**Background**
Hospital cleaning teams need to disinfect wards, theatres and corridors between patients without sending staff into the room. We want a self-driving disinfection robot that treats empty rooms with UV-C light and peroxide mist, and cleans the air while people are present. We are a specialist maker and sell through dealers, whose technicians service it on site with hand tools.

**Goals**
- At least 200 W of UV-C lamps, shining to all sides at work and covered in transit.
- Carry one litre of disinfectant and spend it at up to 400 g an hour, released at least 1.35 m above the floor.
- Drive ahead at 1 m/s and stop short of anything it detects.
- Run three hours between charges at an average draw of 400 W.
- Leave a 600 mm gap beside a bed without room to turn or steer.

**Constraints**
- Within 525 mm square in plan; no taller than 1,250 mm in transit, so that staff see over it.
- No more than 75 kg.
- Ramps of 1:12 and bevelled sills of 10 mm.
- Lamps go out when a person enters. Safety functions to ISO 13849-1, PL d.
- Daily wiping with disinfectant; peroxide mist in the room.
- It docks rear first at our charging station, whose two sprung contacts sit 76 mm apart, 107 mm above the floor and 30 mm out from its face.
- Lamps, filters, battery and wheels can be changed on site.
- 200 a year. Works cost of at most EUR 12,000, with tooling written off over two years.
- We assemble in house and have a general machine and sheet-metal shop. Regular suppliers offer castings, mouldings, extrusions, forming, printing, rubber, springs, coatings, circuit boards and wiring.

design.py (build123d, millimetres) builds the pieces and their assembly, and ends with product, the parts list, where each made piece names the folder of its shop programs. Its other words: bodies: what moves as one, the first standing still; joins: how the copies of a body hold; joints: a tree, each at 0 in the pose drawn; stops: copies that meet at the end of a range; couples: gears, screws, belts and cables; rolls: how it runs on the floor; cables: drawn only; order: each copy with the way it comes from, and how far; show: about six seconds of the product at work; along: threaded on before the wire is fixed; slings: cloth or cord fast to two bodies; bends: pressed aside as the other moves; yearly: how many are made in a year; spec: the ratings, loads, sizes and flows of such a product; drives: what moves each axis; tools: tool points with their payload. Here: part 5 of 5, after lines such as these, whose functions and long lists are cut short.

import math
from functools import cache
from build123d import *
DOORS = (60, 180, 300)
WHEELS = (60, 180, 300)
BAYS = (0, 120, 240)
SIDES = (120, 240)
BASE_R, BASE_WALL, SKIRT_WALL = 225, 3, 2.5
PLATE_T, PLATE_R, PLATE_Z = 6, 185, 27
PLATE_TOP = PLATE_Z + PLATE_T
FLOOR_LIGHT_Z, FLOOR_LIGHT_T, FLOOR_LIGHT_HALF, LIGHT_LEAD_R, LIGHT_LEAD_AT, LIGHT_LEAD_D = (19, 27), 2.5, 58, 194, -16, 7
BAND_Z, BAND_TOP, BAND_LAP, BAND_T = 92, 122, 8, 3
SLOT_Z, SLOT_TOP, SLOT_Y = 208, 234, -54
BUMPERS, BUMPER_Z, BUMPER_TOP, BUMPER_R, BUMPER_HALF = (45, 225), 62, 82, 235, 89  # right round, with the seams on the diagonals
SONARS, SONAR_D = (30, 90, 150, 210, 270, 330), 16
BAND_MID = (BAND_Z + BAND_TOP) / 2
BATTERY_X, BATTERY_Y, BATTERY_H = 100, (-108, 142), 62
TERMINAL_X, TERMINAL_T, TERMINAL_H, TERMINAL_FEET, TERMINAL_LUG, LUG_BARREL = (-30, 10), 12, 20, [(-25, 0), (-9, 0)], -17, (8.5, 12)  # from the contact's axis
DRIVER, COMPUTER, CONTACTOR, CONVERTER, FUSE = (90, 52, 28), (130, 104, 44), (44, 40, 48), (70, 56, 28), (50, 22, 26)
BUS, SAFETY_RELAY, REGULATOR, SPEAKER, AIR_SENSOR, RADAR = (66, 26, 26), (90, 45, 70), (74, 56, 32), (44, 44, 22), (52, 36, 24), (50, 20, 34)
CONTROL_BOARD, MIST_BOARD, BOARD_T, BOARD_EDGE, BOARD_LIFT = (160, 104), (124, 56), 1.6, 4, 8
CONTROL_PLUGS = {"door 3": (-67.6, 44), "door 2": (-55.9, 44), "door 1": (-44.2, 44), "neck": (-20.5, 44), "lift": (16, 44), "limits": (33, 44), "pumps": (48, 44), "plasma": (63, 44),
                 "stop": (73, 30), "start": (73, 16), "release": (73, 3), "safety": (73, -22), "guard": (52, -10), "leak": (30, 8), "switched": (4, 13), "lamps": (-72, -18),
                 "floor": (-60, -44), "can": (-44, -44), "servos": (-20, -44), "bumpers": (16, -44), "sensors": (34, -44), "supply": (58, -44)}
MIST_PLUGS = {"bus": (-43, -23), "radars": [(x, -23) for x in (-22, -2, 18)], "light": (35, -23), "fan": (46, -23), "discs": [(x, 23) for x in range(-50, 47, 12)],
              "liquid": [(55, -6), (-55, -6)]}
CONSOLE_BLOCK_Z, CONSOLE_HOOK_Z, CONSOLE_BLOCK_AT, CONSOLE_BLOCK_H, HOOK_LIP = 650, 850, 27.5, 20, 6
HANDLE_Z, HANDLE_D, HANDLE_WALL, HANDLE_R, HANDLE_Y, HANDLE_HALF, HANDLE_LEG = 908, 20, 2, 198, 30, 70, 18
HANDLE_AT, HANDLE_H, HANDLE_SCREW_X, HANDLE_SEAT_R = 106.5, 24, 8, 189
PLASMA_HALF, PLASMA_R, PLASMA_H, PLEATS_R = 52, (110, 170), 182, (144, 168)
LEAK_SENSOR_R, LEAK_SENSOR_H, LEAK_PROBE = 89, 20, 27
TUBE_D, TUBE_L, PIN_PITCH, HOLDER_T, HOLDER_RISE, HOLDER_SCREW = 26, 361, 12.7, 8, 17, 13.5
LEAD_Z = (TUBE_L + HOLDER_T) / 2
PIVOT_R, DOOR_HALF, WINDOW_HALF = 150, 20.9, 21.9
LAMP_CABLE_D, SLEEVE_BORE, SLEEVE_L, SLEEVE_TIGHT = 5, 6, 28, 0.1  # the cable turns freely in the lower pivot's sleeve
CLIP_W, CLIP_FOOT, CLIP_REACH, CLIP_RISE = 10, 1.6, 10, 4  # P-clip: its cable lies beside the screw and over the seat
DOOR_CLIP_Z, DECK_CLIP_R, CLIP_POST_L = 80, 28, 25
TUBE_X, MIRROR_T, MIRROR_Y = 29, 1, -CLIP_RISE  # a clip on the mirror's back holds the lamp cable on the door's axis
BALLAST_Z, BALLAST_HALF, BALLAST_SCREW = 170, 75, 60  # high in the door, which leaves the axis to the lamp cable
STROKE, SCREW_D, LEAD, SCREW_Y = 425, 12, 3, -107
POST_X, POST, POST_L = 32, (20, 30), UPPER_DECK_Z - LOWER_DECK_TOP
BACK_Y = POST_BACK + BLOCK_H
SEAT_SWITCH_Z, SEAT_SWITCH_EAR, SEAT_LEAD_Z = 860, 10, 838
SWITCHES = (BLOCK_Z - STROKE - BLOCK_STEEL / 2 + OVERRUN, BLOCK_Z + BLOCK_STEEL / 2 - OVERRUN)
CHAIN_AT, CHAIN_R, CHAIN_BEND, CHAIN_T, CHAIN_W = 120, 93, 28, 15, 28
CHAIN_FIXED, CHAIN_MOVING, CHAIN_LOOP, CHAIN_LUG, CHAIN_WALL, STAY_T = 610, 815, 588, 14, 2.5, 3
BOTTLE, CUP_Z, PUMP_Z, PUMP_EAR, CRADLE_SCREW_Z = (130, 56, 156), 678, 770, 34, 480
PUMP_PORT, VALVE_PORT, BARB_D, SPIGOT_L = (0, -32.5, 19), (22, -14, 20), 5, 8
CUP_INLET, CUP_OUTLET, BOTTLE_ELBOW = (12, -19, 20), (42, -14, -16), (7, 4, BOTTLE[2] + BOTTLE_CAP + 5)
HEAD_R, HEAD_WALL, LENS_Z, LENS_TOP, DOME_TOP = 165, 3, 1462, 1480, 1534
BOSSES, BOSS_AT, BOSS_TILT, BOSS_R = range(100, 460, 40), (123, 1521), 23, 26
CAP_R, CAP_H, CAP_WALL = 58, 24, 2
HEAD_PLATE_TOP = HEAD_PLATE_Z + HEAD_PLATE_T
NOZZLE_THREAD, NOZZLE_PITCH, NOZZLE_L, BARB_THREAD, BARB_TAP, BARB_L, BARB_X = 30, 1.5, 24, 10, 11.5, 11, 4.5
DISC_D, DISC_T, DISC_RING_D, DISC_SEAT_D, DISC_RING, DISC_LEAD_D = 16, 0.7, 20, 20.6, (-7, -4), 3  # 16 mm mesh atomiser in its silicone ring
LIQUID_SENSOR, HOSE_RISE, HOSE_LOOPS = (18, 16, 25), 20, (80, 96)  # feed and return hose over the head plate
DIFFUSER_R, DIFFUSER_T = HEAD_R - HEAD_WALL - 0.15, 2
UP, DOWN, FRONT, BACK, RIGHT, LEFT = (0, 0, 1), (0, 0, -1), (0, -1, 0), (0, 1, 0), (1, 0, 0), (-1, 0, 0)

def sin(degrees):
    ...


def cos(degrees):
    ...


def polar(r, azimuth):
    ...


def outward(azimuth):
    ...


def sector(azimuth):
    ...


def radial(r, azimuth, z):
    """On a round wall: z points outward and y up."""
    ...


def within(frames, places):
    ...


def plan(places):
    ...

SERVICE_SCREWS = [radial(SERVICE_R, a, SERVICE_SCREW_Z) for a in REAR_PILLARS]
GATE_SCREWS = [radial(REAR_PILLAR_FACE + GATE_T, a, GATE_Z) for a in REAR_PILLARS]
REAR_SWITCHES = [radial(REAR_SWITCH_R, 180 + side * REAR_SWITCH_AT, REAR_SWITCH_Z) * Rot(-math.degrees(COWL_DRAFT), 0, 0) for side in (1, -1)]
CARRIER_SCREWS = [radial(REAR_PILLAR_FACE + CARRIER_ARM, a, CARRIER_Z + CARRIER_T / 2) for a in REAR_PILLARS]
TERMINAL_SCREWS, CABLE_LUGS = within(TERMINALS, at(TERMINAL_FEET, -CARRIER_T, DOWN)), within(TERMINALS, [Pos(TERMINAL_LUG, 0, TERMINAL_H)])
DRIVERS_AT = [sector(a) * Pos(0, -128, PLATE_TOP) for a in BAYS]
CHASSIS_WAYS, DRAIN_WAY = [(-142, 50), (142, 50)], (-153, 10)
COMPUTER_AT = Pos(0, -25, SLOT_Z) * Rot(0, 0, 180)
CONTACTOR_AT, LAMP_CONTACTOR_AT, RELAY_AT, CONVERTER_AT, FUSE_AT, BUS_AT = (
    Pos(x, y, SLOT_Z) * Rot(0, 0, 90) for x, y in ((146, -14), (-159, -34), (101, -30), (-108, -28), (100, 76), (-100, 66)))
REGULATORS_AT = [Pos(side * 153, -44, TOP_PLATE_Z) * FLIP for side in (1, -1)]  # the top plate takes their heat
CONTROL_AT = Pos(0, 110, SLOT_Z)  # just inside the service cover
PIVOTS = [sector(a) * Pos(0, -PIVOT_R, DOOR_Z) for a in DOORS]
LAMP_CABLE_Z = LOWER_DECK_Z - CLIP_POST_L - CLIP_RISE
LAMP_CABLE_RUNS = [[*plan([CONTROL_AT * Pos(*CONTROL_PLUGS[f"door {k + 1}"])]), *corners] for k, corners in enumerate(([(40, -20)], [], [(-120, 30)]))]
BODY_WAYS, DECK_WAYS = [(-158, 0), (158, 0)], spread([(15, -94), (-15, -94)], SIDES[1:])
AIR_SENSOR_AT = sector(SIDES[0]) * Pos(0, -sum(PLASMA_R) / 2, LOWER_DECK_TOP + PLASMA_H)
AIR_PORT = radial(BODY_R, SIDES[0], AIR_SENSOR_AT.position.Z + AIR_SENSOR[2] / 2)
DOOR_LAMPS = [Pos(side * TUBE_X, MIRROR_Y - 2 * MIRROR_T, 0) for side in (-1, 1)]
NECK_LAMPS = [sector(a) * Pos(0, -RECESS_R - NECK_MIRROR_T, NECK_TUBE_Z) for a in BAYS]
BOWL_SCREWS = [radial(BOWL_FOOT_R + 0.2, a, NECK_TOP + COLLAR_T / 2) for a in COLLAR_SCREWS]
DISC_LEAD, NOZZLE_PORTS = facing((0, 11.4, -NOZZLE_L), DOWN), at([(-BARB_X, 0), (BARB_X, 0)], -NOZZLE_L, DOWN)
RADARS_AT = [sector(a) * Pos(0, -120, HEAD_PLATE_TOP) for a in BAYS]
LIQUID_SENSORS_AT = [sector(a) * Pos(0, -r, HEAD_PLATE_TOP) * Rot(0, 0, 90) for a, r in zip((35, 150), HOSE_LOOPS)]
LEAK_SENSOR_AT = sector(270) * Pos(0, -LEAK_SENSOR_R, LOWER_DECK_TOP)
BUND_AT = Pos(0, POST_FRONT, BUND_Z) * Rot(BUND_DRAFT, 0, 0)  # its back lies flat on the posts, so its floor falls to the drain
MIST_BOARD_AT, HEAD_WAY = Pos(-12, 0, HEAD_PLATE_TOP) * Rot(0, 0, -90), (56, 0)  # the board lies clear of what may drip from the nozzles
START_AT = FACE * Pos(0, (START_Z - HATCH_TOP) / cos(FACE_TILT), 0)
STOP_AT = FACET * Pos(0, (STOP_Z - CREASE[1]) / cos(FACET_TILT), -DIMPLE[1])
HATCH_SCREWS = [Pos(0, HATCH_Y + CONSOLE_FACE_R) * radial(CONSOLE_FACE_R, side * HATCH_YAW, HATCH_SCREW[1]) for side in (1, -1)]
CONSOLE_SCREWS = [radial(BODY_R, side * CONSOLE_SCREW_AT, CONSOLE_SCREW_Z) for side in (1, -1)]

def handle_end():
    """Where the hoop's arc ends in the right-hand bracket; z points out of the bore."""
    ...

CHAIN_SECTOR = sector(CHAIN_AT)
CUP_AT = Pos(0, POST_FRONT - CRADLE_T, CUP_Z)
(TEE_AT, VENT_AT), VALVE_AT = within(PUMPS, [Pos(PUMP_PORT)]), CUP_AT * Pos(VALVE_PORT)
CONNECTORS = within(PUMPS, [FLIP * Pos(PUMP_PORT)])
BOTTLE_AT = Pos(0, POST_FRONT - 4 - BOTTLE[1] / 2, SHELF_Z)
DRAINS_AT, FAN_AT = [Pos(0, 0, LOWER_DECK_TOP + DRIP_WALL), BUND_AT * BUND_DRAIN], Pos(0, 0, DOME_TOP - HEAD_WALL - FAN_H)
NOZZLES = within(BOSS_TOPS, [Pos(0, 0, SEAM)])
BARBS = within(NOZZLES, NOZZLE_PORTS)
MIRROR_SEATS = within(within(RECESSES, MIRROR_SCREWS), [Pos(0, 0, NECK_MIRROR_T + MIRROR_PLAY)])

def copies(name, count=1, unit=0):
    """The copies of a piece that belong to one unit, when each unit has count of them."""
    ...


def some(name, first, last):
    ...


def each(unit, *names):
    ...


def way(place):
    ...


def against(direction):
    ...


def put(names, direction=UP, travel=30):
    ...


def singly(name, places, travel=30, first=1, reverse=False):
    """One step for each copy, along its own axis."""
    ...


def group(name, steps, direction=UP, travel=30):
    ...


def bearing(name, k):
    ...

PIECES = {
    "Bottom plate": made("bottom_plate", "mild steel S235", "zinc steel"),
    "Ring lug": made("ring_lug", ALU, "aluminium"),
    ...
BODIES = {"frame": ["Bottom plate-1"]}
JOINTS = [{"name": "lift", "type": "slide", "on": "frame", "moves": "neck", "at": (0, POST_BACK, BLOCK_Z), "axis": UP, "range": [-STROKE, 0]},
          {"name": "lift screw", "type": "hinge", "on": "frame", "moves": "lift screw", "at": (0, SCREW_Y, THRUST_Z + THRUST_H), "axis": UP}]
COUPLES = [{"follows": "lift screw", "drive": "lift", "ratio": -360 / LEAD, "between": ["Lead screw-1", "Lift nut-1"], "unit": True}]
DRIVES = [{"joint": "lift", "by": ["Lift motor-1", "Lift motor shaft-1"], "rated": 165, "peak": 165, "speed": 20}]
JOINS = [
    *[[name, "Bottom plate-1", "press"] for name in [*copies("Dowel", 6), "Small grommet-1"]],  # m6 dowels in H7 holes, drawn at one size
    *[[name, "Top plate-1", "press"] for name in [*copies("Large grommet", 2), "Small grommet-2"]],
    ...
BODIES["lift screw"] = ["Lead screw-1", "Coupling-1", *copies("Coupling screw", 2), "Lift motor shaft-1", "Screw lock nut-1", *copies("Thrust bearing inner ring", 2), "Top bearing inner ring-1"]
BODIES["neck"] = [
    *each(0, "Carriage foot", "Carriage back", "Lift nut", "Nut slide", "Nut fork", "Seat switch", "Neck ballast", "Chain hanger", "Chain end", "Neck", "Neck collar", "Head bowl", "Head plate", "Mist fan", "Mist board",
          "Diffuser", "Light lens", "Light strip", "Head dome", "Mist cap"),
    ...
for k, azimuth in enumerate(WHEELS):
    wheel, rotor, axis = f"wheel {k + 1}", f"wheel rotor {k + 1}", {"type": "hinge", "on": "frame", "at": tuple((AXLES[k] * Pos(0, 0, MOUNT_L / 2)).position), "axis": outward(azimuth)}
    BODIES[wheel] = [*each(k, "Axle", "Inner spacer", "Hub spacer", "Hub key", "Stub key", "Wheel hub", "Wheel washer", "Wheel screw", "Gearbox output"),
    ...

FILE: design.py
for k, pivot in enumerate(PIVOTS):
    door = f"door {k + 1}"
    BODIES[door] = [*each(k, "Door", "Door mirror", "Door ballast", "Door servo output", "Pivot sleeve", "Cable clip", "Clinch stud", "Clip lock nut"),
                    f"Pivot bearing inner ring-{k + 1}", f"Pivot bearing inner ring-{k + 4}",
                    *[name for piece, count in (("Door end", 2), ("Door end screw", 4), ("Pivot", 2), ("Pivot screw", 4), ("Door ballast screw", 2), ("Pivot cover", 2), ("Lamp holder", 4),
                                                ("Holder screw", 4), ("UV tube", 2)) for name in copies(piece, count, k)]]
    JOINTS += [{"name": door, "type": "hinge", "on": "frame", "moves": door, "at": tuple(pivot.position), "axis": UP, "range": [0, 180]}]
    DRIVES += [{"joint": door, "by": each(k, "Door servo", "Door servo output"), "rated": 1.5, "peak": 4, "speed": 50}]
    JOINS += [[f"Pivot bearing inner ring-{k + 4}", f"Pivot-{2 * k + 1}", "press"], [f"Pivot bearing inner ring-{k + 1}", f"Pivot-{2 * k + 2}", "press"],  # j5 push fits
              [f"Pivot sleeve-{k + 1}", f"Pivot-{2 * k + 2}", "press"], [f"Stop pin-{k + 1}", "Upper deck-1", "press"], [*each(k, "Clinch stud", "Door mirror"), "press"]]


def wheel_unit(k):
    out = outward(WHEELS[k])
    one = lambda name: f"{name}-{k + 1}"
    axle = [put(one("Axle")), put(one("Stub key")), put(bearing("Wheel bearing", 2 * k + 1), out, 70), put(one("Inner spacer"), out, 70), put(one("Outer spacer"), out, 70),
            put(bearing("Wheel bearing", 2 * k + 2), out, 70)]
    return group(f"wheel unit {k + 1}", [
        put(one("Wheel mount")), *group(f"axle {k + 1}", axle, out, 60), put(one("Hub spacer"), out, 50), put(one("Bearing retainer"), out, 50), put(copies("Retainer screw", 4, k), out),
        put(one("Hub key")), put([one("Wheel hub"), *copies("Roller row", 2, k)], out, 50), put(one("Wheel washer"), out), put(one("Wheel screw"), out),
        put(each(k, "Gearbox", "Gearbox output", "Wheel stator", "Wheel rotor", "Wheel brake", "Wheel encoder"), against(out)), put(copies("Gearbox screw", 4, k), against(out))], UP, 140)


def tube(k, lamp, azimuth):
    return {"put": [f"UV tube-{k + 1}"], "path": [(*polar(31, azimuth), 0), (*polar(45, azimuth), 38 * (lamp in NECK_LAMPS))], "turn": {"at": tuple((lamp * Pos(0, -HOLDER_RISE)).position), "axis": UP, "angle": 90}}


def door_steps(k):
    out, (top, bottom), screws = outward(DOORS[k]), copies("Door end", 2, k), copies("Door end screw", 4, k)
    return [
        *group(f"door leaf {k + 1}", [put(each(k, "Door")), put(top), put(screws[:2]), put(bottom, DOWN), put(screws[2:], DOWN)], out, 90), put(each(k, "Stop pin")),
        put(f"Pivot-{2 * k + 1}", DOWN, 26), put(f"Pivot-{2 * k + 2}", UP, 26), put(copies("Pivot screw", 2, 2 * k), DOWN), put(copies("Pivot screw", 2, 2 * k + 1), UP), put(each(k, "Pivot sleeve")),
        *group(f"mirror {k + 1}", [put(each(k, "Door mirror")), put(each(k, "Clinch stud"), out), put(each(k, "Door ballast"), against(out)), put(copies("Door ballast screw", 2, k), out),
                                   put(each(k, "Cable clip"), against(out)), put(each(k, "Clip lock nut"), against(out))], out, 90),
        put(copies("Pivot cover", 2, k), out, 70), put(copies("Lamp holder", 4, k), out, 50), put(copies("Holder screw", 4, k), out),
        put(each(k, "Door servo", "Door servo output")), put(copies("Servo screw", 2, k))]


ACROSS_CHAIN = outward(CHAIN_AT + 90)
ORDER = [
    put("Bottom plate-1"), put([*copies("Dowel", 6), "Small grommet-1"]), put(copies("Anti-tip castor", 3), DOWN, 40), put(copies("Castor screw", 6), DOWN),
    *[step for k in range(3) for step in wheel_unit(k)], put(copies("Mount screw", 6), DOWN),
    put(copies("Wheel driver", 3) + ["Loudspeaker-1"], UP, 100), put(copies("Driver screw", 8)), put(copies("Pillar", 4) + copies("Rear pillar", 2), UP, 100), put(copies("Pillar foot screw", 6), DOWN),
    put("Battery tray-1", UP, 110), put(copies("Tray screw", 3)), put("Battery pad-1", UP, 110), put(copies("Battery buffer", 2), BACK),
    put("Battery strap-1", UP, 110), put(copies("Strap screw", 2)),
    *group("terminals", [put("Contact carrier-1"), put(copies("Contact terminal", 2)), put(copies("Terminal screw", 4), DOWN), put(copies("Cable lug", 2)), put(copies("Cable lug screw", 2))], BACK, 90),
    *singly("Carrier screw", CARRIER_SCREWS),
    *group("top plate", [
        put("Top plate-1"), put(copies("Riser", 2) + copies("Short pillar", 2) + copies("Large grommet", 2) + ["Small grommet-2"]), put(copies("Riser foot screw", 6), DOWN),
        *group("sensors", [put("Sensor bracket-1"), put("Depth camera-1", DOWN), put(copies("Camera screw", 2)), put("Laser scanner-1", FRONT), put(copies("Scanner screw", 2), BACK)], DOWN, 60),
        put(copies("Bracket screw", 2), DOWN), put(copies("Regulator", 2), DOWN), put(copies("Regulator screw", 4), DOWN)], UP, 120),
    put(copies("Pillar head screw", 6)), put(each(0, "Computer", "Safety relay", "Converter", "Fuse holder", "Distribution block") + copies("Contactor", 2), UP, 120), put(copies("Bay screw", 14)),
    put(some("Board spacer", 1, 6)), put("Control board-1", UP, 120), put(some("Board screw", 1, 6)),
    *group("cowl", [put("Cowl-1"), put(copies("Cowl insert", 3), DOWN)], UP, 210),
    *group("frame", [
        put("Lower deck-1"), put(some("Middle grommet", 7, 8)),
        put(some("Pivot housing", 1, 3) + some("Middle grommet", 1, 2), DOWN), put(some("Housing screw", 1, 6), DOWN), *[put(bearing("Pivot bearing", k)) for k in (1, 2, 3)],
        put(copies("Clip post", 3), DOWN), put(some("Cable clip", 4, 6), DOWN), put(copies("Clip screw, thread lock", 3), DOWN),
        put(["Lift motor-1", "Lift motor shaft-1"], DOWN), put(copies("Lift motor screw", 4)), put("Coupling-1"),
        put(copies("Rail post", 2) + copies("Rear post", 2)), put(some("Post screw", 1, 4) + some("Rear post screw", 1, 2), DOWN),
        put("Thrust block-1", BACK, 60), put(some("Thrust block screw", 1, 2), RIGHT), put(some("Thrust block screw", 3, 4), LEFT), put("Buffer-1"),
        put(copies("Rail", 2), BACK), put(copies("Rail screw", 14), BACK), put(copies("Rail block", 2), UP, 80), put(copies("Limit switch", 2), RIGHT), put(copies("Switch screw", 2), RIGHT),
        *group("screw", [put(["Lead screw-1", "Lift nut-1"]), put(bearing("Thrust bearing", 1), DOWN, 50), put(bearing("Thrust bearing", 2), DOWN, 50), put("Screw lock nut-1", DOWN),
                          put("Nut slide-1"), put(copies("Lift nut screw", 2), DOWN)], UP, 550),
        put(copies("Keeper screw", 2)), put(copies("Coupling screw", 2), BACK), put("Drip tray-1", RIGHT, 260), put("Drain fitting-1"), put("Drain nut-1", DOWN),
        put("Leak sensor-1"), put("Leak sensor screw-1"),
        *group("back", [put("Carriage back-1"), put("Seat switch-1", FRONT), put(copies("Seat switch screw", 2), FRONT), put("Nut fork-1", FRONT), put(copies("Fork screw", 2), BACK)], BACK, 60),
        put(copies("Rail block screw", 8), BACK),
        *group("foot", [put("Carriage foot-1"), put(["Neck ballast-1", "Chain hanger-1"], DOWN), put(copies("Neck ballast screw", 2) + some("Stay screw", 3, 4), DOWN)], UP, 90),
        put(copies("Carriage screw", 4)), put("Chain stay-1"), put(some("Stay screw", 1, 2)),
        put(["Energy chain-1", "Chain end-1"], outward(CHAIN_AT), 90), put(some("Chain screw", 1, 2), against(ACROSS_CHAIN)), put(some("Chain screw", 3, 4), ACROSS_CHAIN)], UP, 110),
    put(copies("Deck screw", 6) + copies("Cowl screw", 3)),
    *[put(f"Plasma module-{k + 1}", outward(a), 90) for k, a in enumerate(SIDES)], put(some("Plasma screw", 1, 4)),
    *[put(f"Air duct-{k + 1}", outward(a)) for k, a in enumerate(SIDES)], put("Air sensor-1"), put(some("Plasma screw", 5, 6)),
    *group("bund", [put("Bund-1"), put("Drain fitting-2", way(BUND_AT)), put("Drain nut-2", against(way(BUND_AT)))], FRONT, 70), put(copies("Bund screw", 2), FRONT),
    put("Bottle cradle-1", FRONT, 60), put(copies("Cradle screw", 2), FRONT), put(["Recovery cup-1", *copies("Pump", 2)], FRONT, 60), put(copies("Pump screw", 6), FRONT), put(["Hose tee-1", "Vent valve-1", "Relief valve-1"], UP, 12),
    *singly("Hose connector", CONNECTORS, 12),
    *group("neck", [put("Neck-1"), *[step for k, a in enumerate(BAYS) for step in (
        put(f"Neck mirror-{k + 1}", outward(a), 40), *singly("Mirror screw", MIRROR_SEATS[4 * k:4 * k + 4], 12, 4 * k + 1),
        put(copies("Lamp holder", 2, k + 6), outward(a), 40), put(copies("Holder screw", 2, k + 6), outward(a)))],
        put("Neck collar-1"), put(some("Neck screw", 4, 6))]),
    put(some("Neck screw", 1, 3), DOWN),
    put(copies("Bay liner", 3), UP, 580),
    *group("upper deck", [put("Upper deck-1"), put("Buffer-2", DOWN), put(some("Pivot housing", 4, 7) + some("Middle grommet", 3, 6)), put(some("Housing screw", 7, 8)),
                          *[put(bearing("Pivot bearing", k), DOWN) for k in (4, 5, 6)], put(bearing("Top bearing", 1), DOWN),
                          put(copies("Handle block", 2)), put(copies("Handle block screw", 4))], UP, 450),
    put(some("Post screw", 5, 8) + some("Rear post screw", 3, 4) + copies("Shoulder spacer", 3)),
    *group("skin", [put("Body skin-1"), *singly("Clinch nut", CONSOLE_SCREWS, reverse=True), put(copies("Hatch block", 2), FRONT), *singly("Insert", HATCH_SCREWS)], UP, 1040),
    {"group": "console", "steps": [put("Console-1"), put(copies("Console block", 2) + copies("Console hook", 2), BACK),
                                   put("Stop button-1", way(STOP_AT), 50), put("Start button-1", way(START_AT), 40), *singly("Button nut", [STOP_AT, START_AT], 40, reverse=True)]},
    {"put": ["@console"], "path": [(0, 0, HOOK_LIP + 1), (0, -70, 0)]},
    *singly("Console screw", CONSOLE_SCREWS),
    *group("handle", [put("Handle-1"), put("Handle bracket-1", against(way(handle_end()))), put("Handle bracket-2", (-cos(HANDLE_HALF), -sin(HANDLE_HALF), 0))], BACK, 160),
    put(some("Handle screw", 1, 2), outward(HANDLE_AT)), put(some("Handle screw", 3, 4), outward(-HANDLE_AT)), put("Middle grommet-10", way(AIR_PORT)),
    *[step for k in range(3) for step in door_steps(k)],
    put("Shoulder cover-1", UP, 420), put("Wiper lip-1", UP, 420), put("Wiper collar-1", UP, 420), put(copies("Wiper screw", 3)),
    put("Head bowl-1"), *singly("Bowl screw", BOWL_SCREWS), put(some("Head post", 1, 3)),
    *group("head plate", [
        put("Head plate-1"), put(["Middle grommet-9", *copies("Presence radar", 3), *copies("Liquid sensor", 2)]), put(copies("Radar screw", 6) + copies("Liquid sensor screw", 4)),
        put(some("Board spacer", 7, 10)), put("Mist board-1"), put(some("Board screw", 7, 10))], UP, 60),
    put(some("Head post", 4, 6)),
    *group("light ring", [put("Diffuser-1"), put("Light lens-1"), put("Light strip-1")], UP, 90),
    # The dome is plumbed upside down on the bench; its two hoses and its leads are long enough to join while it is held 150 up
    *group("dome", [put("Head dome-1"), *singly("Nozzle", NOZZLES, 40), *singly("Nozzle nut", NOZZLES, reverse=True), *singly("Hose barb", BARBS),
                    *[put(each(k, "Mist disc", "Disc ring"), way(p)) for k, p in enumerate(NOZZLES)], *singly("Nozzle cap", NOZZLES),
                    *group("cap", [put("Mist cap-1"), put(some("Insert", 3, 4), DOWN)]), put("Mist fan-1", DOWN), put(copies("Fan screw", 2), DOWN)], UP, 70),
    put(copies("Cap screw", 3)),
    *[step for k, a in enumerate(SIDES) for step in group(f"filter {k + 1}", [put(f"Filter-{k + 1}"), put(f"Filter front-{k + 1}", outward(a))], outward(a), 90)],
    *group("ring", [
        put("Skirt-1"), put(copies("Floor light", 3) + copies("Ring lug", 6), DOWN), put("Bumper ring-1"), put(copies("Ring screw", 6)), *[put(f"Bumper-{k + 1}", outward(a)) for k, a in enumerate(BUMPERS)],
        *group("band", [put("Sensor band-1"), *singly("Sonar", [radial(0, a, 0) for a in SONARS])])], DOWN, 140),
    put(copies("Lug screw", 6), DOWN), put(copies("Charging contact", 2), BACK),
    put("Battery-1", BACK, 350), put("Battery gate-1", BACK, 110), *singly("Gate screw", GATE_SCREWS), *singly("Service post", SERVICE_SCREWS),
    *group("service cover", [put("Service cover-1"), put("Main switch-1", way(REAR_SWITCHES[0]), 40), put("Brake release switch-1", way(REAR_SWITCHES[1]), 40),
                             *singly("Button nut", REAR_SWITCHES, 40, first=3, reverse=True)], BACK, 80),
    *singly("Service screw", SERVICE_SCREWS),
    put("Bottle-1", FRONT, 80),
    {"group": "hatch", "steps": [put("Bottle hatch-1"), put("Level pane-1", BACK)]}, {"put": ["@hatch"], "path": [(0, 0, -7), (0, -50, 0)]}, *singly("Hatch screw", HATCH_SCREWS),
    *[tube(k, lamp, DOORS[k // 2]) for k, lamp in enumerate(within(PIVOTS, DOOR_LAMPS))], *[tube(k + 6, lamp, BAYS[k]) for k, lamp in enumerate(NECK_LAMPS)],
]


# ---------------------------------------------------------------- cables and hoses

def cable(d, finish, *stops, bend=3.2):
    """Straight runs between corners, with bends of so many diameters. A body's name gives it the corners that follow."""
    corners, body = [], "frame"
    for stop in stops:
        if isinstance(stop, str):
            body = stop
        else:
            corners.append((body, Vector(stop)))
    ways = [(b - a).normalized() for (_, a), (_, b) in zip(corners, corners[1:])]
    through = []
    for (body, corner), before, after in zip(corners, ways[:1] + ways, ways + ways[-1:]):
        reach = bend * d * math.tan(math.radians(before.get_angle(after)) / 2)
        for point, heading in ((corner - before * reach, before), (corner + after * reach, after)):
            if not through or (point - Vector(through[-1][1])).length > 1:
                through.append([body, [round(v, 2) for v in point], [round(v, 4) for v in heading]])
    return {"d": d, "finish": finish, "through": through}


def on(frame, *points):
    return [tuple((frame * Pos(p)).position) for p in points]


def upright(spot, *heights):
    return [(*spot, z) for z in heights]


def around(r, start, end, z):
    count = max(1, math.ceil(abs(end - start) / 25))
    return [(*polar(r, start + (end - start) * k / count), z) for k in range(count + 1)]


def socket(name, z, shift=0):
    """Up out of a plug of the control board."""
    x, y = CONTROL_PLUGS[name]
    return on(CONTROL_AT, *upright((x, y + shift) if abs(x) > 70 else (x + shift, y), BOARD_LIFT + 9, z - SLOT_Z))


def deck_way(n, k, low, high):
    """Up through one of the five places in a way of the lower deck."""
    return upright(tuple(Vector(DECK_WAYS[n]) + Vector(polar(6.5, 72 * k)))[:2], low, high)


def branch(k, z):
    """Up out of a terminal of the distribution block."""
    return on(BUS_AT, *upright((k % 6 * 10 - 25, 6 if k < 6 else -6), BUS[2] - 1, z - SLOT_Z))


def port(k, z, shift=0):
    """Down and into a port of the computer."""
    x, face = 25 * k - 37 + shift, -COMPUTER[1] / 2
    return on(COMPUTER_AT, *upright((x, face - 16), z - SLOT_Z, 23), (x, face + 3, 23))


def terminal(k, x, z):
    """Down into a terminal of a wheel's driver."""
    return on(DRIVERS_AT[k], *upright((x, DRIVER[1] / 2 + 3.3), z - PLATE_TOP, 22))


def relay_terminal(x, y, z):
    """Up out of a terminal of the safety relay."""
    return on(RELAY_AT, *upright((x, y), SAFETY_RELAY[2], z - SLOT_Z))


def stud(contactor, side, z):
    """Up off a contactor's stud."""
    return on(contactor, *upright((11 * side, 0), CONTACTOR[2] + 8, z - SLOT_Z))


def regulator_lead(spot, low, high):
    """Out of a regulator's rear face, and up through a way of the top plate."""
    return [(spot[0], REGULATORS_AT[0].position.Y + REGULATOR[1] / 2, low), *upright(spot, low, high)]


def mist_socket(spot, z, shift=0):
    return on(MIST_BOARD_AT, *upright((spot[0] + shift, spot[1]), BOARD_LIFT + 8, z - HEAD_PLATE_TOP))


def lane(k, top):
    """Through the energy chain, from its fixed end to the carriage."""
    y = -CHAIN_R + 7.5 * k
    fixed = on(CHAIN_SECTOR, (CHAIN_BEND, y, CHAIN_FIXED + 10), (CHAIN_BEND, y, CHAIN_LOOP))
    loop = on(CHAIN_SECTOR, *[(CHAIN_BEND * x, y, CHAIN_LOOP - CHAIN_BEND * z) for x, z in ((1, 0.41), (0.41, 1), (-0.41, 1), (-1, 0.41))])
    return [*fixed, *loop, "neck", *on(CHAIN_SECTOR, (-CHAIN_BEND, y, CHAIN_MOVING), (-CHAIN_BEND, y, top))]


RED, DARK, SIGNAL, PTFE, HOSE = "red rubber", "black rubber", "grey rubber", "white rubber", "#cfe6ee rubber"
CABLES = [
    # Battery, main switch, fuse, contactors, distribution block, regulators and converter
    cable(6, RED, (44, 147, 165), (137, 147, 165), *upright((137, 48), 165, 280), *upright((100, 91), 280, 240)),
    cable(6, DARK, (44, 147, 156), (146, 147, 156), *upright((146, 62), 156, 311), *branch(11, 311)[::-1]),
    cable(3, SIGNAL, *on(REAR_SWITCHES[0], (0, 0, -30), (0, 0, -48)), (-90, 169, 160), (-90, 147, 160), (-44, 147, 160)),
    cable(6, RED, *upright((100, 61), 240, 290), *stud(CONTACTOR_AT, 1, 290)[::-1]),
    cable(6, RED, *stud(CONTACTOR_AT, -1, 304), (70, 20, 304), (-60, 20, 270), *branch(0, 262)[::-1]),
    cable(4, RED, *upright((97, 78), 234, 254), *regulator_lead((126, 48), 184, 254)[::-1]),
    cable(4, DARK, *branch(9, 262), (70, 20, 262), *regulator_lead((141, 31), 190, 262)[::-1]),
    cable(4, RED, *regulator_lead((146, 48), 190, 259), (104, 104, 259), *socket("supply", 259)[::-1]),
    cable(4, RED, *branch(5, 253), *regulator_lead((-127, 45), 184, 253)[::-1]),
    cable(4, RED, *regulator_lead((-144, 47), 190, 271), *socket("switched", 271)[::-1]),
    cable(4, RED, *upright((97, 72), 234, 257), (70, 36, 257), *upright((-92, -30), 257, 236)),
    cable(4, DARK, *branch(6, 252), *upright((-100, -30), 252, 236)),
    cable(4, DARK, *upright((-92, -4), 236, 259), *port(3, 259)),
    cable(4, RED, *branch(1, 288), *stud(LAMP_CONTACTOR_AT, 1, 288)[::-1]),
    cable(4, RED, *stud(LAMP_CONTACTOR_AT, -1, 279), (-82, 60, 279), *socket("lamps", 279, 3.6)[::-1]),
    cable(4, DARK, *branch(8, 256), *socket("lamps", 256, -3.6)[::-1]),
    # Safety relay, and the switch that lifts the brakes
    cable(5, SIGNAL, *socket("safety", 302), *relay_terminal(38, -10, 302)[::-1]),
    cable(5, SIGNAL, *socket("guard", 295), *relay_terminal(38, 10, 295)[::-1]),
    cable(4, SIGNAL, *relay_terminal(-28, -10, 292), *upright((146, -52), 292, 244), (146, -36, 244)),
    cable(4, SIGNAL, *relay_terminal(-28, 15, 305), (-60, -58, 305), *upright((-122, -38), 285, 246), (-139, -38, 246)),
    cable(4, SIGNAL, (30, -172, 186), (62, -172, 186), (74, -128, 164), (133, -118, 164), *upright((133, 33.5), 164, 297), *relay_terminal(28, -15, 297)[::-1]),
    cable(4, SIGNAL, *on(REAR_SWITCHES[1], (0, 0, -30), (0, 0, -48)), (84, 168, 190), (134, 150, 190), *upright((132, 59), 190, 268), (104, 108, 268), *socket("release", 268)[::-1]),
    *[cable(4, finish, (x, y, z), (x, y, 160), (x, BATTERY_Y[1] + 10, 160)) for lug, finish in zip(CABLE_LUGS, (RED, DARK)) for x, y, z in on(lug, (LUG_BARREL[0], 0, 3))],
    # Wheel drives
    cable(5, DARK, *branch(2, 262), *upright((-151, 53), 262, 88), (0, -3, 88), *terminal(0, -22, 88)),
    cable(5, DARK, *branch(3, 262), *upright((-146, 60), 262, 93), (0, 5, 93), *terminal(1, -22, 93)),
    cable(5, DARK, *branch(4, 262), *upright((-139, 63), 262, 82), *terminal(2, -22, 82)),
    cable(3, SIGNAL, *socket("can", 252, 2), *port(2, 252, 3)),
    cable(4, SIGNAL, *socket("can", 276, -2), (-100, 50, 276), *upright((-137, 50), 276, 76), *terminal(2, -12, 76)),
    *[cable(4, SIGNAL, *terminal(a, -6, 84)[::-1], (0, 0, 84 + 14 * b), *terminal(b, -12, 84)) for a, b in ((2, 0), (0, 1))],
    *[cable(5, DARK, *terminal(k, 24, 76)[::-1], *on(sector(a), (31.9, -48.7, 76))) for k, a in enumerate(BAYS)],
    *[cable(3, SIGNAL, *terminal(k, 6, 70)[::-1], *on(sector(a), (6, -40, 70), (9.4, -24.8, 70))) for k, a in enumerate(BAYS)],
    # Sensors, lights and voice of the base
    cable(4, DARK, (30, -160, 180), (56, -160, 180), (70, -124, 159), (140, -124, 159), *upright((140, 38), 159, 264), (80, 30, 264), *port(0, 264)),
    cable(4, SIGNAL, (38, -186, 107), (38, -132, 107), (50, -124, 153), (147, -118, 153), *upright((147, 38), 153, 270), (80, 26, 270), *port(1, 270)),
    cable(3, SIGNAL, *socket("sensors", 275, 2), (100, 44, 275), *upright((154, 44), 275, 134), (*polar(200, 104), 134), (*polar(205, 91.7), BAND_MID)),
    *[cable(3, SIGNAL, (*polar(205, a + 1.7), BAND_MID), (*polar(202, a + 8), 110), *around(197, a + 19, a + 41, 122), (*polar(202, a + 52), 110), (*polar(205, a + 58.3), BAND_MID))
      for a in SONARS[:-1]],
    *[cable(4, SIGNAL, *[(*polar(r, a), BAND_Z - 20) for r in (BASE_R, 194)], *run, *upright(spot, z, 282), (100 * s, 49, 282), *socket("bumpers", 282, 2 * s)[::-1])
      for a, run, spot, z, s in ((30, around(194, 30, 96, 144), (155, 53), 144, 1), (210, around(196, 222, 244, 79), (-132, 57), 104, -1))],
    *[cable(1.6, finish, *on(sector(a + LIGHT_LEAD_AT), (s, -202.5, 23), *upright((s, -LIGHT_LEAD_R), 23, 70 + s)), *[(x, y, z + s) for x, y, z in run],
            *upright((spot[0] + s, spot[1]), 84 + s, 246 + s), (0 if spot[0] > 0 else -80, 54, 246 + s), *socket("floor", 246 + s, s)[::-1])
      for a, run, spot in ((0, [(0, -3, 86), (-40, 23, 84)], (-136, 43)), (120, [], (134, 39)), (240, [], (-154, 44))) for s, finish in ((-2, RED), (0, DARK), (2, SIGNAL))],
    cable(4, SIGNAL, *port(2, 264, -3)[::-1], (-110, 18, 264), *upright((-145, 39), 264, 74), *upright(polar(72, 240), 74, PLATE_TOP + SPEAKER[2])),
    # Lift, pumps, air and console, through the lower deck and across the drip tray
    cable(4, DARK, *socket("lift", 258), (24, -56, 258), (0, -72, 258), (0, SCREW_Y + 19.5, 258)),
    *[cable(3, SIGNAL, *socket("limits", 286 + 4 * k, 4 * k - 2), *deck_way(1, k, 286 + 4 * k, 356 + 4 * k), (20, -24, 348 + 4 * k),
            *upright((58, -102 + 4 * k), 348 + 4 * k, z), (48, -102 + 4 * k, z)) for k, z in enumerate(SWITCHES)],
    *[cable(4, DARK, *socket("pumps", 272 + 4 * k, 3 * s), (-20, 84 + 3 * s, 291 + 3 * s), *deck_way(k, 2, 294, 366), (32 * s, -22, 358), (54 * s, -84, 358), *upright((57 * s, -112), 358, 730),
            (62 * s, -128, 755), (51 * s, -138, PUMP_Z)) for k, s in enumerate((-1, 1))],
    cable(4, DARK, *socket("plasma", 267, 3), *deck_way(1, 3, 267, 372), (0, 30, 348), *on(sector(SIDES[0]), (-45, -70, 348), (-45, -PLASMA_R[0], 348))),
    cable(4, DARK, *socket("plasma", 298, -3), *deck_way(0, 3, 298, 400), *on(sector(SIDES[1]), (19, -PLASMA_R[0], 400))),
    cable(3, SIGNAL, *socket("sensors", 306, -2), (80, 20, 306), *upright((155, 7), 306, 524), *on(AIR_SENSOR_AT, (-AIR_SENSOR[0] / 2, 4, 14))),
    cable(3, SIGNAL, *socket("leak", 283), *upright(DECK_WAYS[0], 283, 374), *on(LEAK_SENSOR_AT, *upright((0, LEAK_PROBE), 46, LEAK_SENSOR_H))),
    *[cable(4, SIGNAL, *socket(name, 300 + 5 * k), (0, 84, 300 + 5 * k), *deck_way(0, k, 300 + 5 * k, 360 - 6 * k), (-42, -24, 353 - 5 * k), (-52, -80, 353 - 5 * k),
            *upright((-50, -114 + 6 * k), 353 - 5 * k, 822 + 8 * k), (-44, -136, 822 + 8 * k), *end)
      for k, (name, end) in enumerate((("start", [(0, -140, 822), *on(START_AT, (0, 0, -52), (0, 0, -30))]), ("stop", [(0, -138, 846), *on(STOP_AT, (0, 0, -48), (0, 0, -34))])))],
    # Door servos, up the body's two ways
    cable(4, SIGNAL, *socket("servos", 287, 3), (110, 24, 287), *upright((163, 1), 280, 920), *on(sector(DOORS[0]), (45, -PIVOT_R, 920), (14, -PIVOT_R, 920))),
    cable(4, SIGNAL, *socket("servos", 296), (110, 34, 296), *upright((162, 7), 296, 912), *around(128, 102, 146, 912), *on(sector(DOORS[1]), (-58, -146, 912), (-40, -146, 912))),
    cable(4, SIGNAL, *socket("servos", 281, -3), (-70, 12, 281), *upright((-162, 4), 281, 912), *on(sector(DOORS[2]), (-58, -146, 912), (-40, -146, 912))),
    # Neck and head
    cable(6, PTFE, *socket("neck", 288), *deck_way(1, 4, 288, 362), (0, 44, 352), *on(CHAIN_SECTOR, (46, -66, 352), (46, -100, 352), (46, -100, 520), (30, -140, 560), (30, -140, 655), (CHAIN_BEND, -100.5, 655)),
          *lane(-1, 857), (26, 0, 857), (-4, 0, 857), *on(sector(SIDES[1]), (0, -29, 858))),
    cable(3, PTFE, "neck", *upright((0, BACK_Y - 10), SEAT_SWITCH_Z - 5, SEAT_LEAD_Z), (0, -52, SEAT_LEAD_Z), *on(sector(SIDES[1]), (34, -12, 860), (34, -29, 860))),
    cable(4, PTFE, "neck", *on(sector(SIDES[1]), (10, -29, 866), (10, -8, 866), (10, -8, 1360)), *upright((HEAD_WAY[0] - 6, HEAD_WAY[1]), 1400, 1478), *mist_socket(MIST_PLUGS["bus"], 1478)[::-1]),
    *[cable(3, PTFE, "neck", *on(sector(SIDES[1]), (-4 * k - 2, -29, 868 + 3 * s), (-4 * k - 2, -14, 868 + 3 * s)), *on(sector(a), (2 * s, -20, 900)),
            *on(NECK_LAMPS[k], (2 * s, 20, s * LEAD_Z), (0, 0, s * LEAD_Z))) for k, a in enumerate(BAYS) for s in (-1, 1)],
    *[cable(3.5, SIGNAL, "neck", *mist_socket(spot, 1459), *on(radar, (0, 30, 28), (0, RADAR[1] / 2, 28))) for spot, radar in zip(MIST_PLUGS["radars"][::-1], RADARS_AT)],
    *[cable(3, SIGNAL, "neck", *mist_socket(spot, 1467), *on(sensor, *upright((6, 0), 36, LIQUID_SENSOR[2]))) for spot, sensor in zip(MIST_PLUGS["liquid"], LIQUID_SENSORS_AT)],
    *[cable(1.6, finish, "neck", *mist_socket(MIST_PLUGS["fan"], 1496 + s, s), *around(58 + s, 310, 20, 1496 + s), *on(FAN_AT, (s, -24, -19 + s), (s, -24, 0))) for s, finish in ((-1, RED), (1, DARK))],

    cable(4, SIGNAL, "neck", *mist_socket(MIST_PLUGS["light"], 1471), (*polar(70, 300), 1471), *around(128, 296, 222, 1471), (*polar(DIFFUSER_R - 4.5, 212), 1471)),
]
# Each door's lamp cable is a torsion cable, 2 x 0.75 mm2 in a fluoropolymer jacket, rated 360 degrees a metre each way. Only two clips hold it: one under the deck, one under the ballast.
# Between them it runs loose through the pivot's sleeve and straight up the door's axis, with no tie. It is clipped so that it lies untwisted with the door half open.
for k, (pivot, run) in enumerate(zip(PIVOTS, LAMP_CABLE_RUNS)):
    door, loop = f"door {k + 1}", BALLAST_HALF + 15
    CABLES += [cable(LAMP_CABLE_D, PTFE, *socket(door, LAMP_CABLE_Z), *[(*spot, LAMP_CABLE_Z) for spot in run[1:] + plan([pivot])],
                     door, *on(pivot, *upright((0, 0), DOOR_CLIP_Z - CLIP_W / 2, BALLAST_Z - BALLAST_HALF)), bend=4)]
    CABLES += [cable(3, PTFE, door, *on(pivot, *upright((9 * x, 14), BALLAST_Z + BALLAST_HALF * s, BALLAST_Z + loop * s), *upright((TUBE_X * x, 14), z, LEAD_Z * s),
                                        (TUBE_X * x, MIRROR_Y - 2 * MIRROR_T, LEAD_Z * s)))
               for x in (-1, 1) for s, z in ((-1, 0), (1, BALLAST_Z + loop))]
# Each disc's lead takes the long way round, as a service loop.
for k, (nozzle, spot, a) in enumerate(zip(NOZZLES, MIST_PLUGS["discs"], BOSSES)):
    z, start, end = 1472 + 2 * k, {0: 162, 8: 18}.get(k, 90), a + 6 if a > 260 else a - 366
    CABLES += [cable(0.9, finish, "neck", *mist_socket(spot, z + s / 2, s), *around(68, start, end, z + s / 2), *on(nozzle * DISC_LEAD, (s / 2, 0, 12), (s / 2, 0, -NOZZLE_L - sum(DISC_RING) / 2)))
               for s, finish in ((-1, RED), (1, DARK))]
# Hoses are drawn up to the tips of the barbs that they are pushed and clipped over
# The feed pump sends 40 ml/min through all nine nozzles in turn, which sweeps air and oxygen from behind the discs. These take 7; the rest comes back by the relief valve
# and the cup, and the valve's 0.1 bar, less 0.08 of height, leaves 0.02 at the discs. After a job the other pump drains the head, with air from the vent valve.
# The discs run only while both liquid sensors see a full hose; air from an empty bottle passes the first one 8 s before it reaches a disc.
# A leak falls into the bund, runs on into the drip tray, where the leak sensor stops both pumps, and from there to the floor.
TIPS = [on(barb, (0, 0, BARB_L), (0, 0, BARB_L + 18)) for barb in BARBS]
CABLES += [cable(6, HOSE, "neck", *outlet, *inlet[::-1]) for outlet, inlet in zip(TIPS[1::2], TIPS[2::2])]
HOSE_Z = HEAD_PLATE_TOP + HOSE_RISE
FEED_LOOP = [*on(LIQUID_SENSORS_AT[0], (0, -22, HOSE_RISE), (0, 16, HOSE_RISE)), *around(HOSE_LOOPS[0], 0, -212, HOSE_Z)]
RETURN_LOOP = [*on(LIQUID_SENSORS_AT[1], (0, 26, HOSE_RISE), (0, -16, HOSE_RISE)), *around(HOSE_LOOPS[1], 180, 400, HOSE_Z)]
for k, (x, r, loop, barb) in enumerate(((-POST_X, 108, FEED_LOOP, BARBS[0]), (POST_X, 116, RETURN_LOOP, BARBS[-1]))):
    CABLES += [cable(6, HOSE, *upright((x, -156), PUMP_Z + 41, 831 - 9 * k), *upright((54 + 8 * k, -146), 858 - 8 * k, 917), *around(r, 42, 112, 917), *on(CHAIN_SECTOR, (CHAIN_BEND, -89.5 - 7 * k, 917), (CHAIN_BEND, -89.5 - 7 * k, 880)),
                     *lane(1 - k, 848), *upright((7, 14 * k - 7), 848, 1360), *upright((HEAD_WAY[0] + 2, 10 * k - 5), 1400, loop[0][2]), *loop, *on(barb, (0, 0, 44), (0, 0, BARB_L)))]
BOTTLE_PORTS = [on(BOTTLE_AT, (side * (BOTTLE_ELBOW[0] + 4 + SPIGOT_L), *BOTTLE_ELBOW[1:]), (side * reach, *BOTTLE_ELBOW[1:])) for side, reach in ((-1, 40), (1, 70))]
CABLES += [cable(6, HOSE, *BOTTLE_PORTS[0], (-40, -156, 670), *upright((-POST_X, -156), 715, PUMP_Z - 28)),
           cable(6, HOSE, *upright((POST_X, -156), PUMP_Z - 28, 729), *on(CUP_AT * Pos(CUP_INLET), (0, 0, 21), (0, 0, SPIGOT_L))),
           cable(6, HOSE, *on(TEE_AT, (11, 0, 9), (31, 0, 9)), *on(VALVE_AT, (41, 0, 20), (11, 0, 20))),
           cable(6, HOSE, *on(CUP_AT * Pos(CUP_OUTLET), (SPIGOT_L, 0, 0), (28, 0, 0)), *BOTTLE_PORTS[1][::-1]),
           cable(6, HOSE, *on(DRAINS_AT[1], (0, 0, -14 - SPIGOT_L), (0, 0, -42)), (-66, -132, 364), (-62, -109, 363), (-48, -84, 362), (-30, -52, 354), (-24, -42, 334)),
           cable(6, HOSE, *on(DRAINS_AT[0], (0, 0, -14 - SPIGOT_L), (0, 0, -42)), (-110, -8, 272), *upright(DRAIN_WAY, 266, PLATE_Z - 8))]

SHUT, OPEN = ({"lift": lift, **{f"door {k}": turn for k in (1, 2, 3)}} for lift, turn in ((-STROKE, 180), (0, 0)))

product = {
    "name": "UV-C and mist disinfection robot",
    "yearly": 200,
    "pieces": PIECES,
    "bodies": BODIES,
    "joins": JOINS,
    "joints": JOINTS,
    "couples": COUPLES,
    "drives": DRIVES,
    "stops": [{"joint": "lift", "at": 0, "between": ["Carriage foot-1", "Buffer-2"]}, {"joint": "lift", "at": -STROKE, "between": ["Carriage back-1", "Buffer-1"]}],
    "slings": [["Energy chain-1", "frame", "neck"]],  # a chain of hinged links whose loop rolls with the lift, drawn as one flexible piece
    "bends": [["Wiper lip-1", "Neck-1"], ["Wiper lip-1", "Head bowl-1"]],
    # The base moves any way and turns on the spot; one way is listed, along which one wheel runs at full speed and two at half
    "rolls": {"along": outward(30), "wheels": [[f"wheel {k + 1}", *copies("Roller row", 2, k)] for k in range(3)]},
    "tools": [{"on": "Mist cap-1", "at": (0, 0, DOME_TOP + CAP_H), "payload_kg": 0.1}],  # the mist's outlet, with the liquid in the head; the litre that it spends rides in the body
    # Most cables hold all the cores of their unit; their plugs, and the ties that hold them to posts and plates, are left off
    # Battery rail: the pack's 21 to 29.4 V, which the key of the main switch turns off inside the pack (cable of 3). Only regulators, converter, wheel drivers and ballasts see it.
    # 24 V standing rail: a 7.5 A fuse, the first regulator and plug "supply" (4), 1.6 A: control board, safety relay, contactor coils, sensor bus, floor lights and the wheel drivers' logic.
    # 12 V rail: the same fuse and the converter, 5 A, for the computer; from its ports the scanner, the depth camera (5 V) and the loudspeaker.
    #   The fuse holder has only the plus pole, so the first regulator and the converter each have a minus lead to the distribution block (4).
    # Switched rail: 50 A fuse, main contactor and distribution block, with branches for the wheels (13 A at their rating), the lamps and the second regulator.
    # 24 V switched rail: a 10 A branch, that regulator and plug "switched" (4), 6.2 A at most. On the board, lift, servos, head and each plasma module have a 2 A fuse, the pumps 1 A.
    # Lamp rail: a 15 A branch, the lamp contactor and plug "lamps" (4), 12 A on an empty pack.
    # Stop: both contacts of the stop button ("stop", 4), both safety edges ("bumpers", 4) and the start button ("start", 4) pass over the board to the safety relay ("safety", 5); the scanner's
    #   fields go straight to it (4), and the long one counts unless all three drivers report creep speed ("can", "guard"). It feeds the main contactor's two coils and reads its mirror contacts (4).
    #   A stop cuts wheels, lift, doors, lamps, pumps and plasma, and the brakes fall in. After the button or an edge, only the start button closes it again.
    # Brake release ("release", 4): its key only tells the safety relay, which cuts the drives, and lifts the brakes by a core of the CAN cable while the start button is held and no stop is given.
    # Wheels: a 15 A branch to each driver (5), which feeds its motor and brake (5) and reads its encoder (3); CAN (4) runs from driver to driver.
    #   A core of that cable feeds their logic and encoders from the standing rail, so they report creep speed while the main contactor is open, and it can close again beside a wall or a bed.
    # Lift: the board's bridge, 0.92 A at most, plug "lift", with the Hall encoder (4); limit switches on "limits" (3), the seat switch (3) by a core of "neck". Door servos: plug "servos", 0.5 A each, with RS-485 (4).
    # Lamps: the safety relay closes the lamp contactor (4) only while the controller asks for it and both pulse-tested channels of the chained radars (3.5) say that nobody is there ("guard", 5).
    #   If a mirror contact shows a welded pole, it opens the main contactor too. The radars get the base's speed and turn by RS-485, and pass over what stands still in the room.
    #   Four relays with 5 A fuses choose the groups while that rail is dead, and each is read back: 2.7 A on "door 1" to "door 3" through the lower pivots (5), 4 A on "neck".
    # Neck: plug "neck" and the chain (6) carry the lamp core to the ballast, and 24 V (1.3 A), RS-485 and the radars' two channels on to the mist board (4); discs, liquid sensors, fan, light and radars on its plugs.
    # Pumps: "pumps", 0.2 A each (4). Plasma modules and their fans: "plasma", 1 A each (4). Sonars and air sensor: "sensors" (3). Leak sensor: "leak" (3).
    "cables": CABLES,
    "order": ORDER,
    "show": [{"move": SHUT, "seconds": 1.5}, {"move": {"roll": 500}, "seconds": 1.5}, {"move": OPEN, "seconds": 2}, {"light": True, "seconds": 1}],
    "spec": {"size": [2 * BUMPER_R, 2 * BUMPER_R, DOME_TOP + CAP_H], "grams": 65000, "volts": 25.9, "watts": 400, "run_hours": 3,
             "flows": [{"of": "hydrogen peroxide", "bar": 0.1, "bore": 2, "in": on(BARBS[0], (0, 0, 9))[0], "out": on(BARBS[1], (0, 0, 9))[0]}]},
}
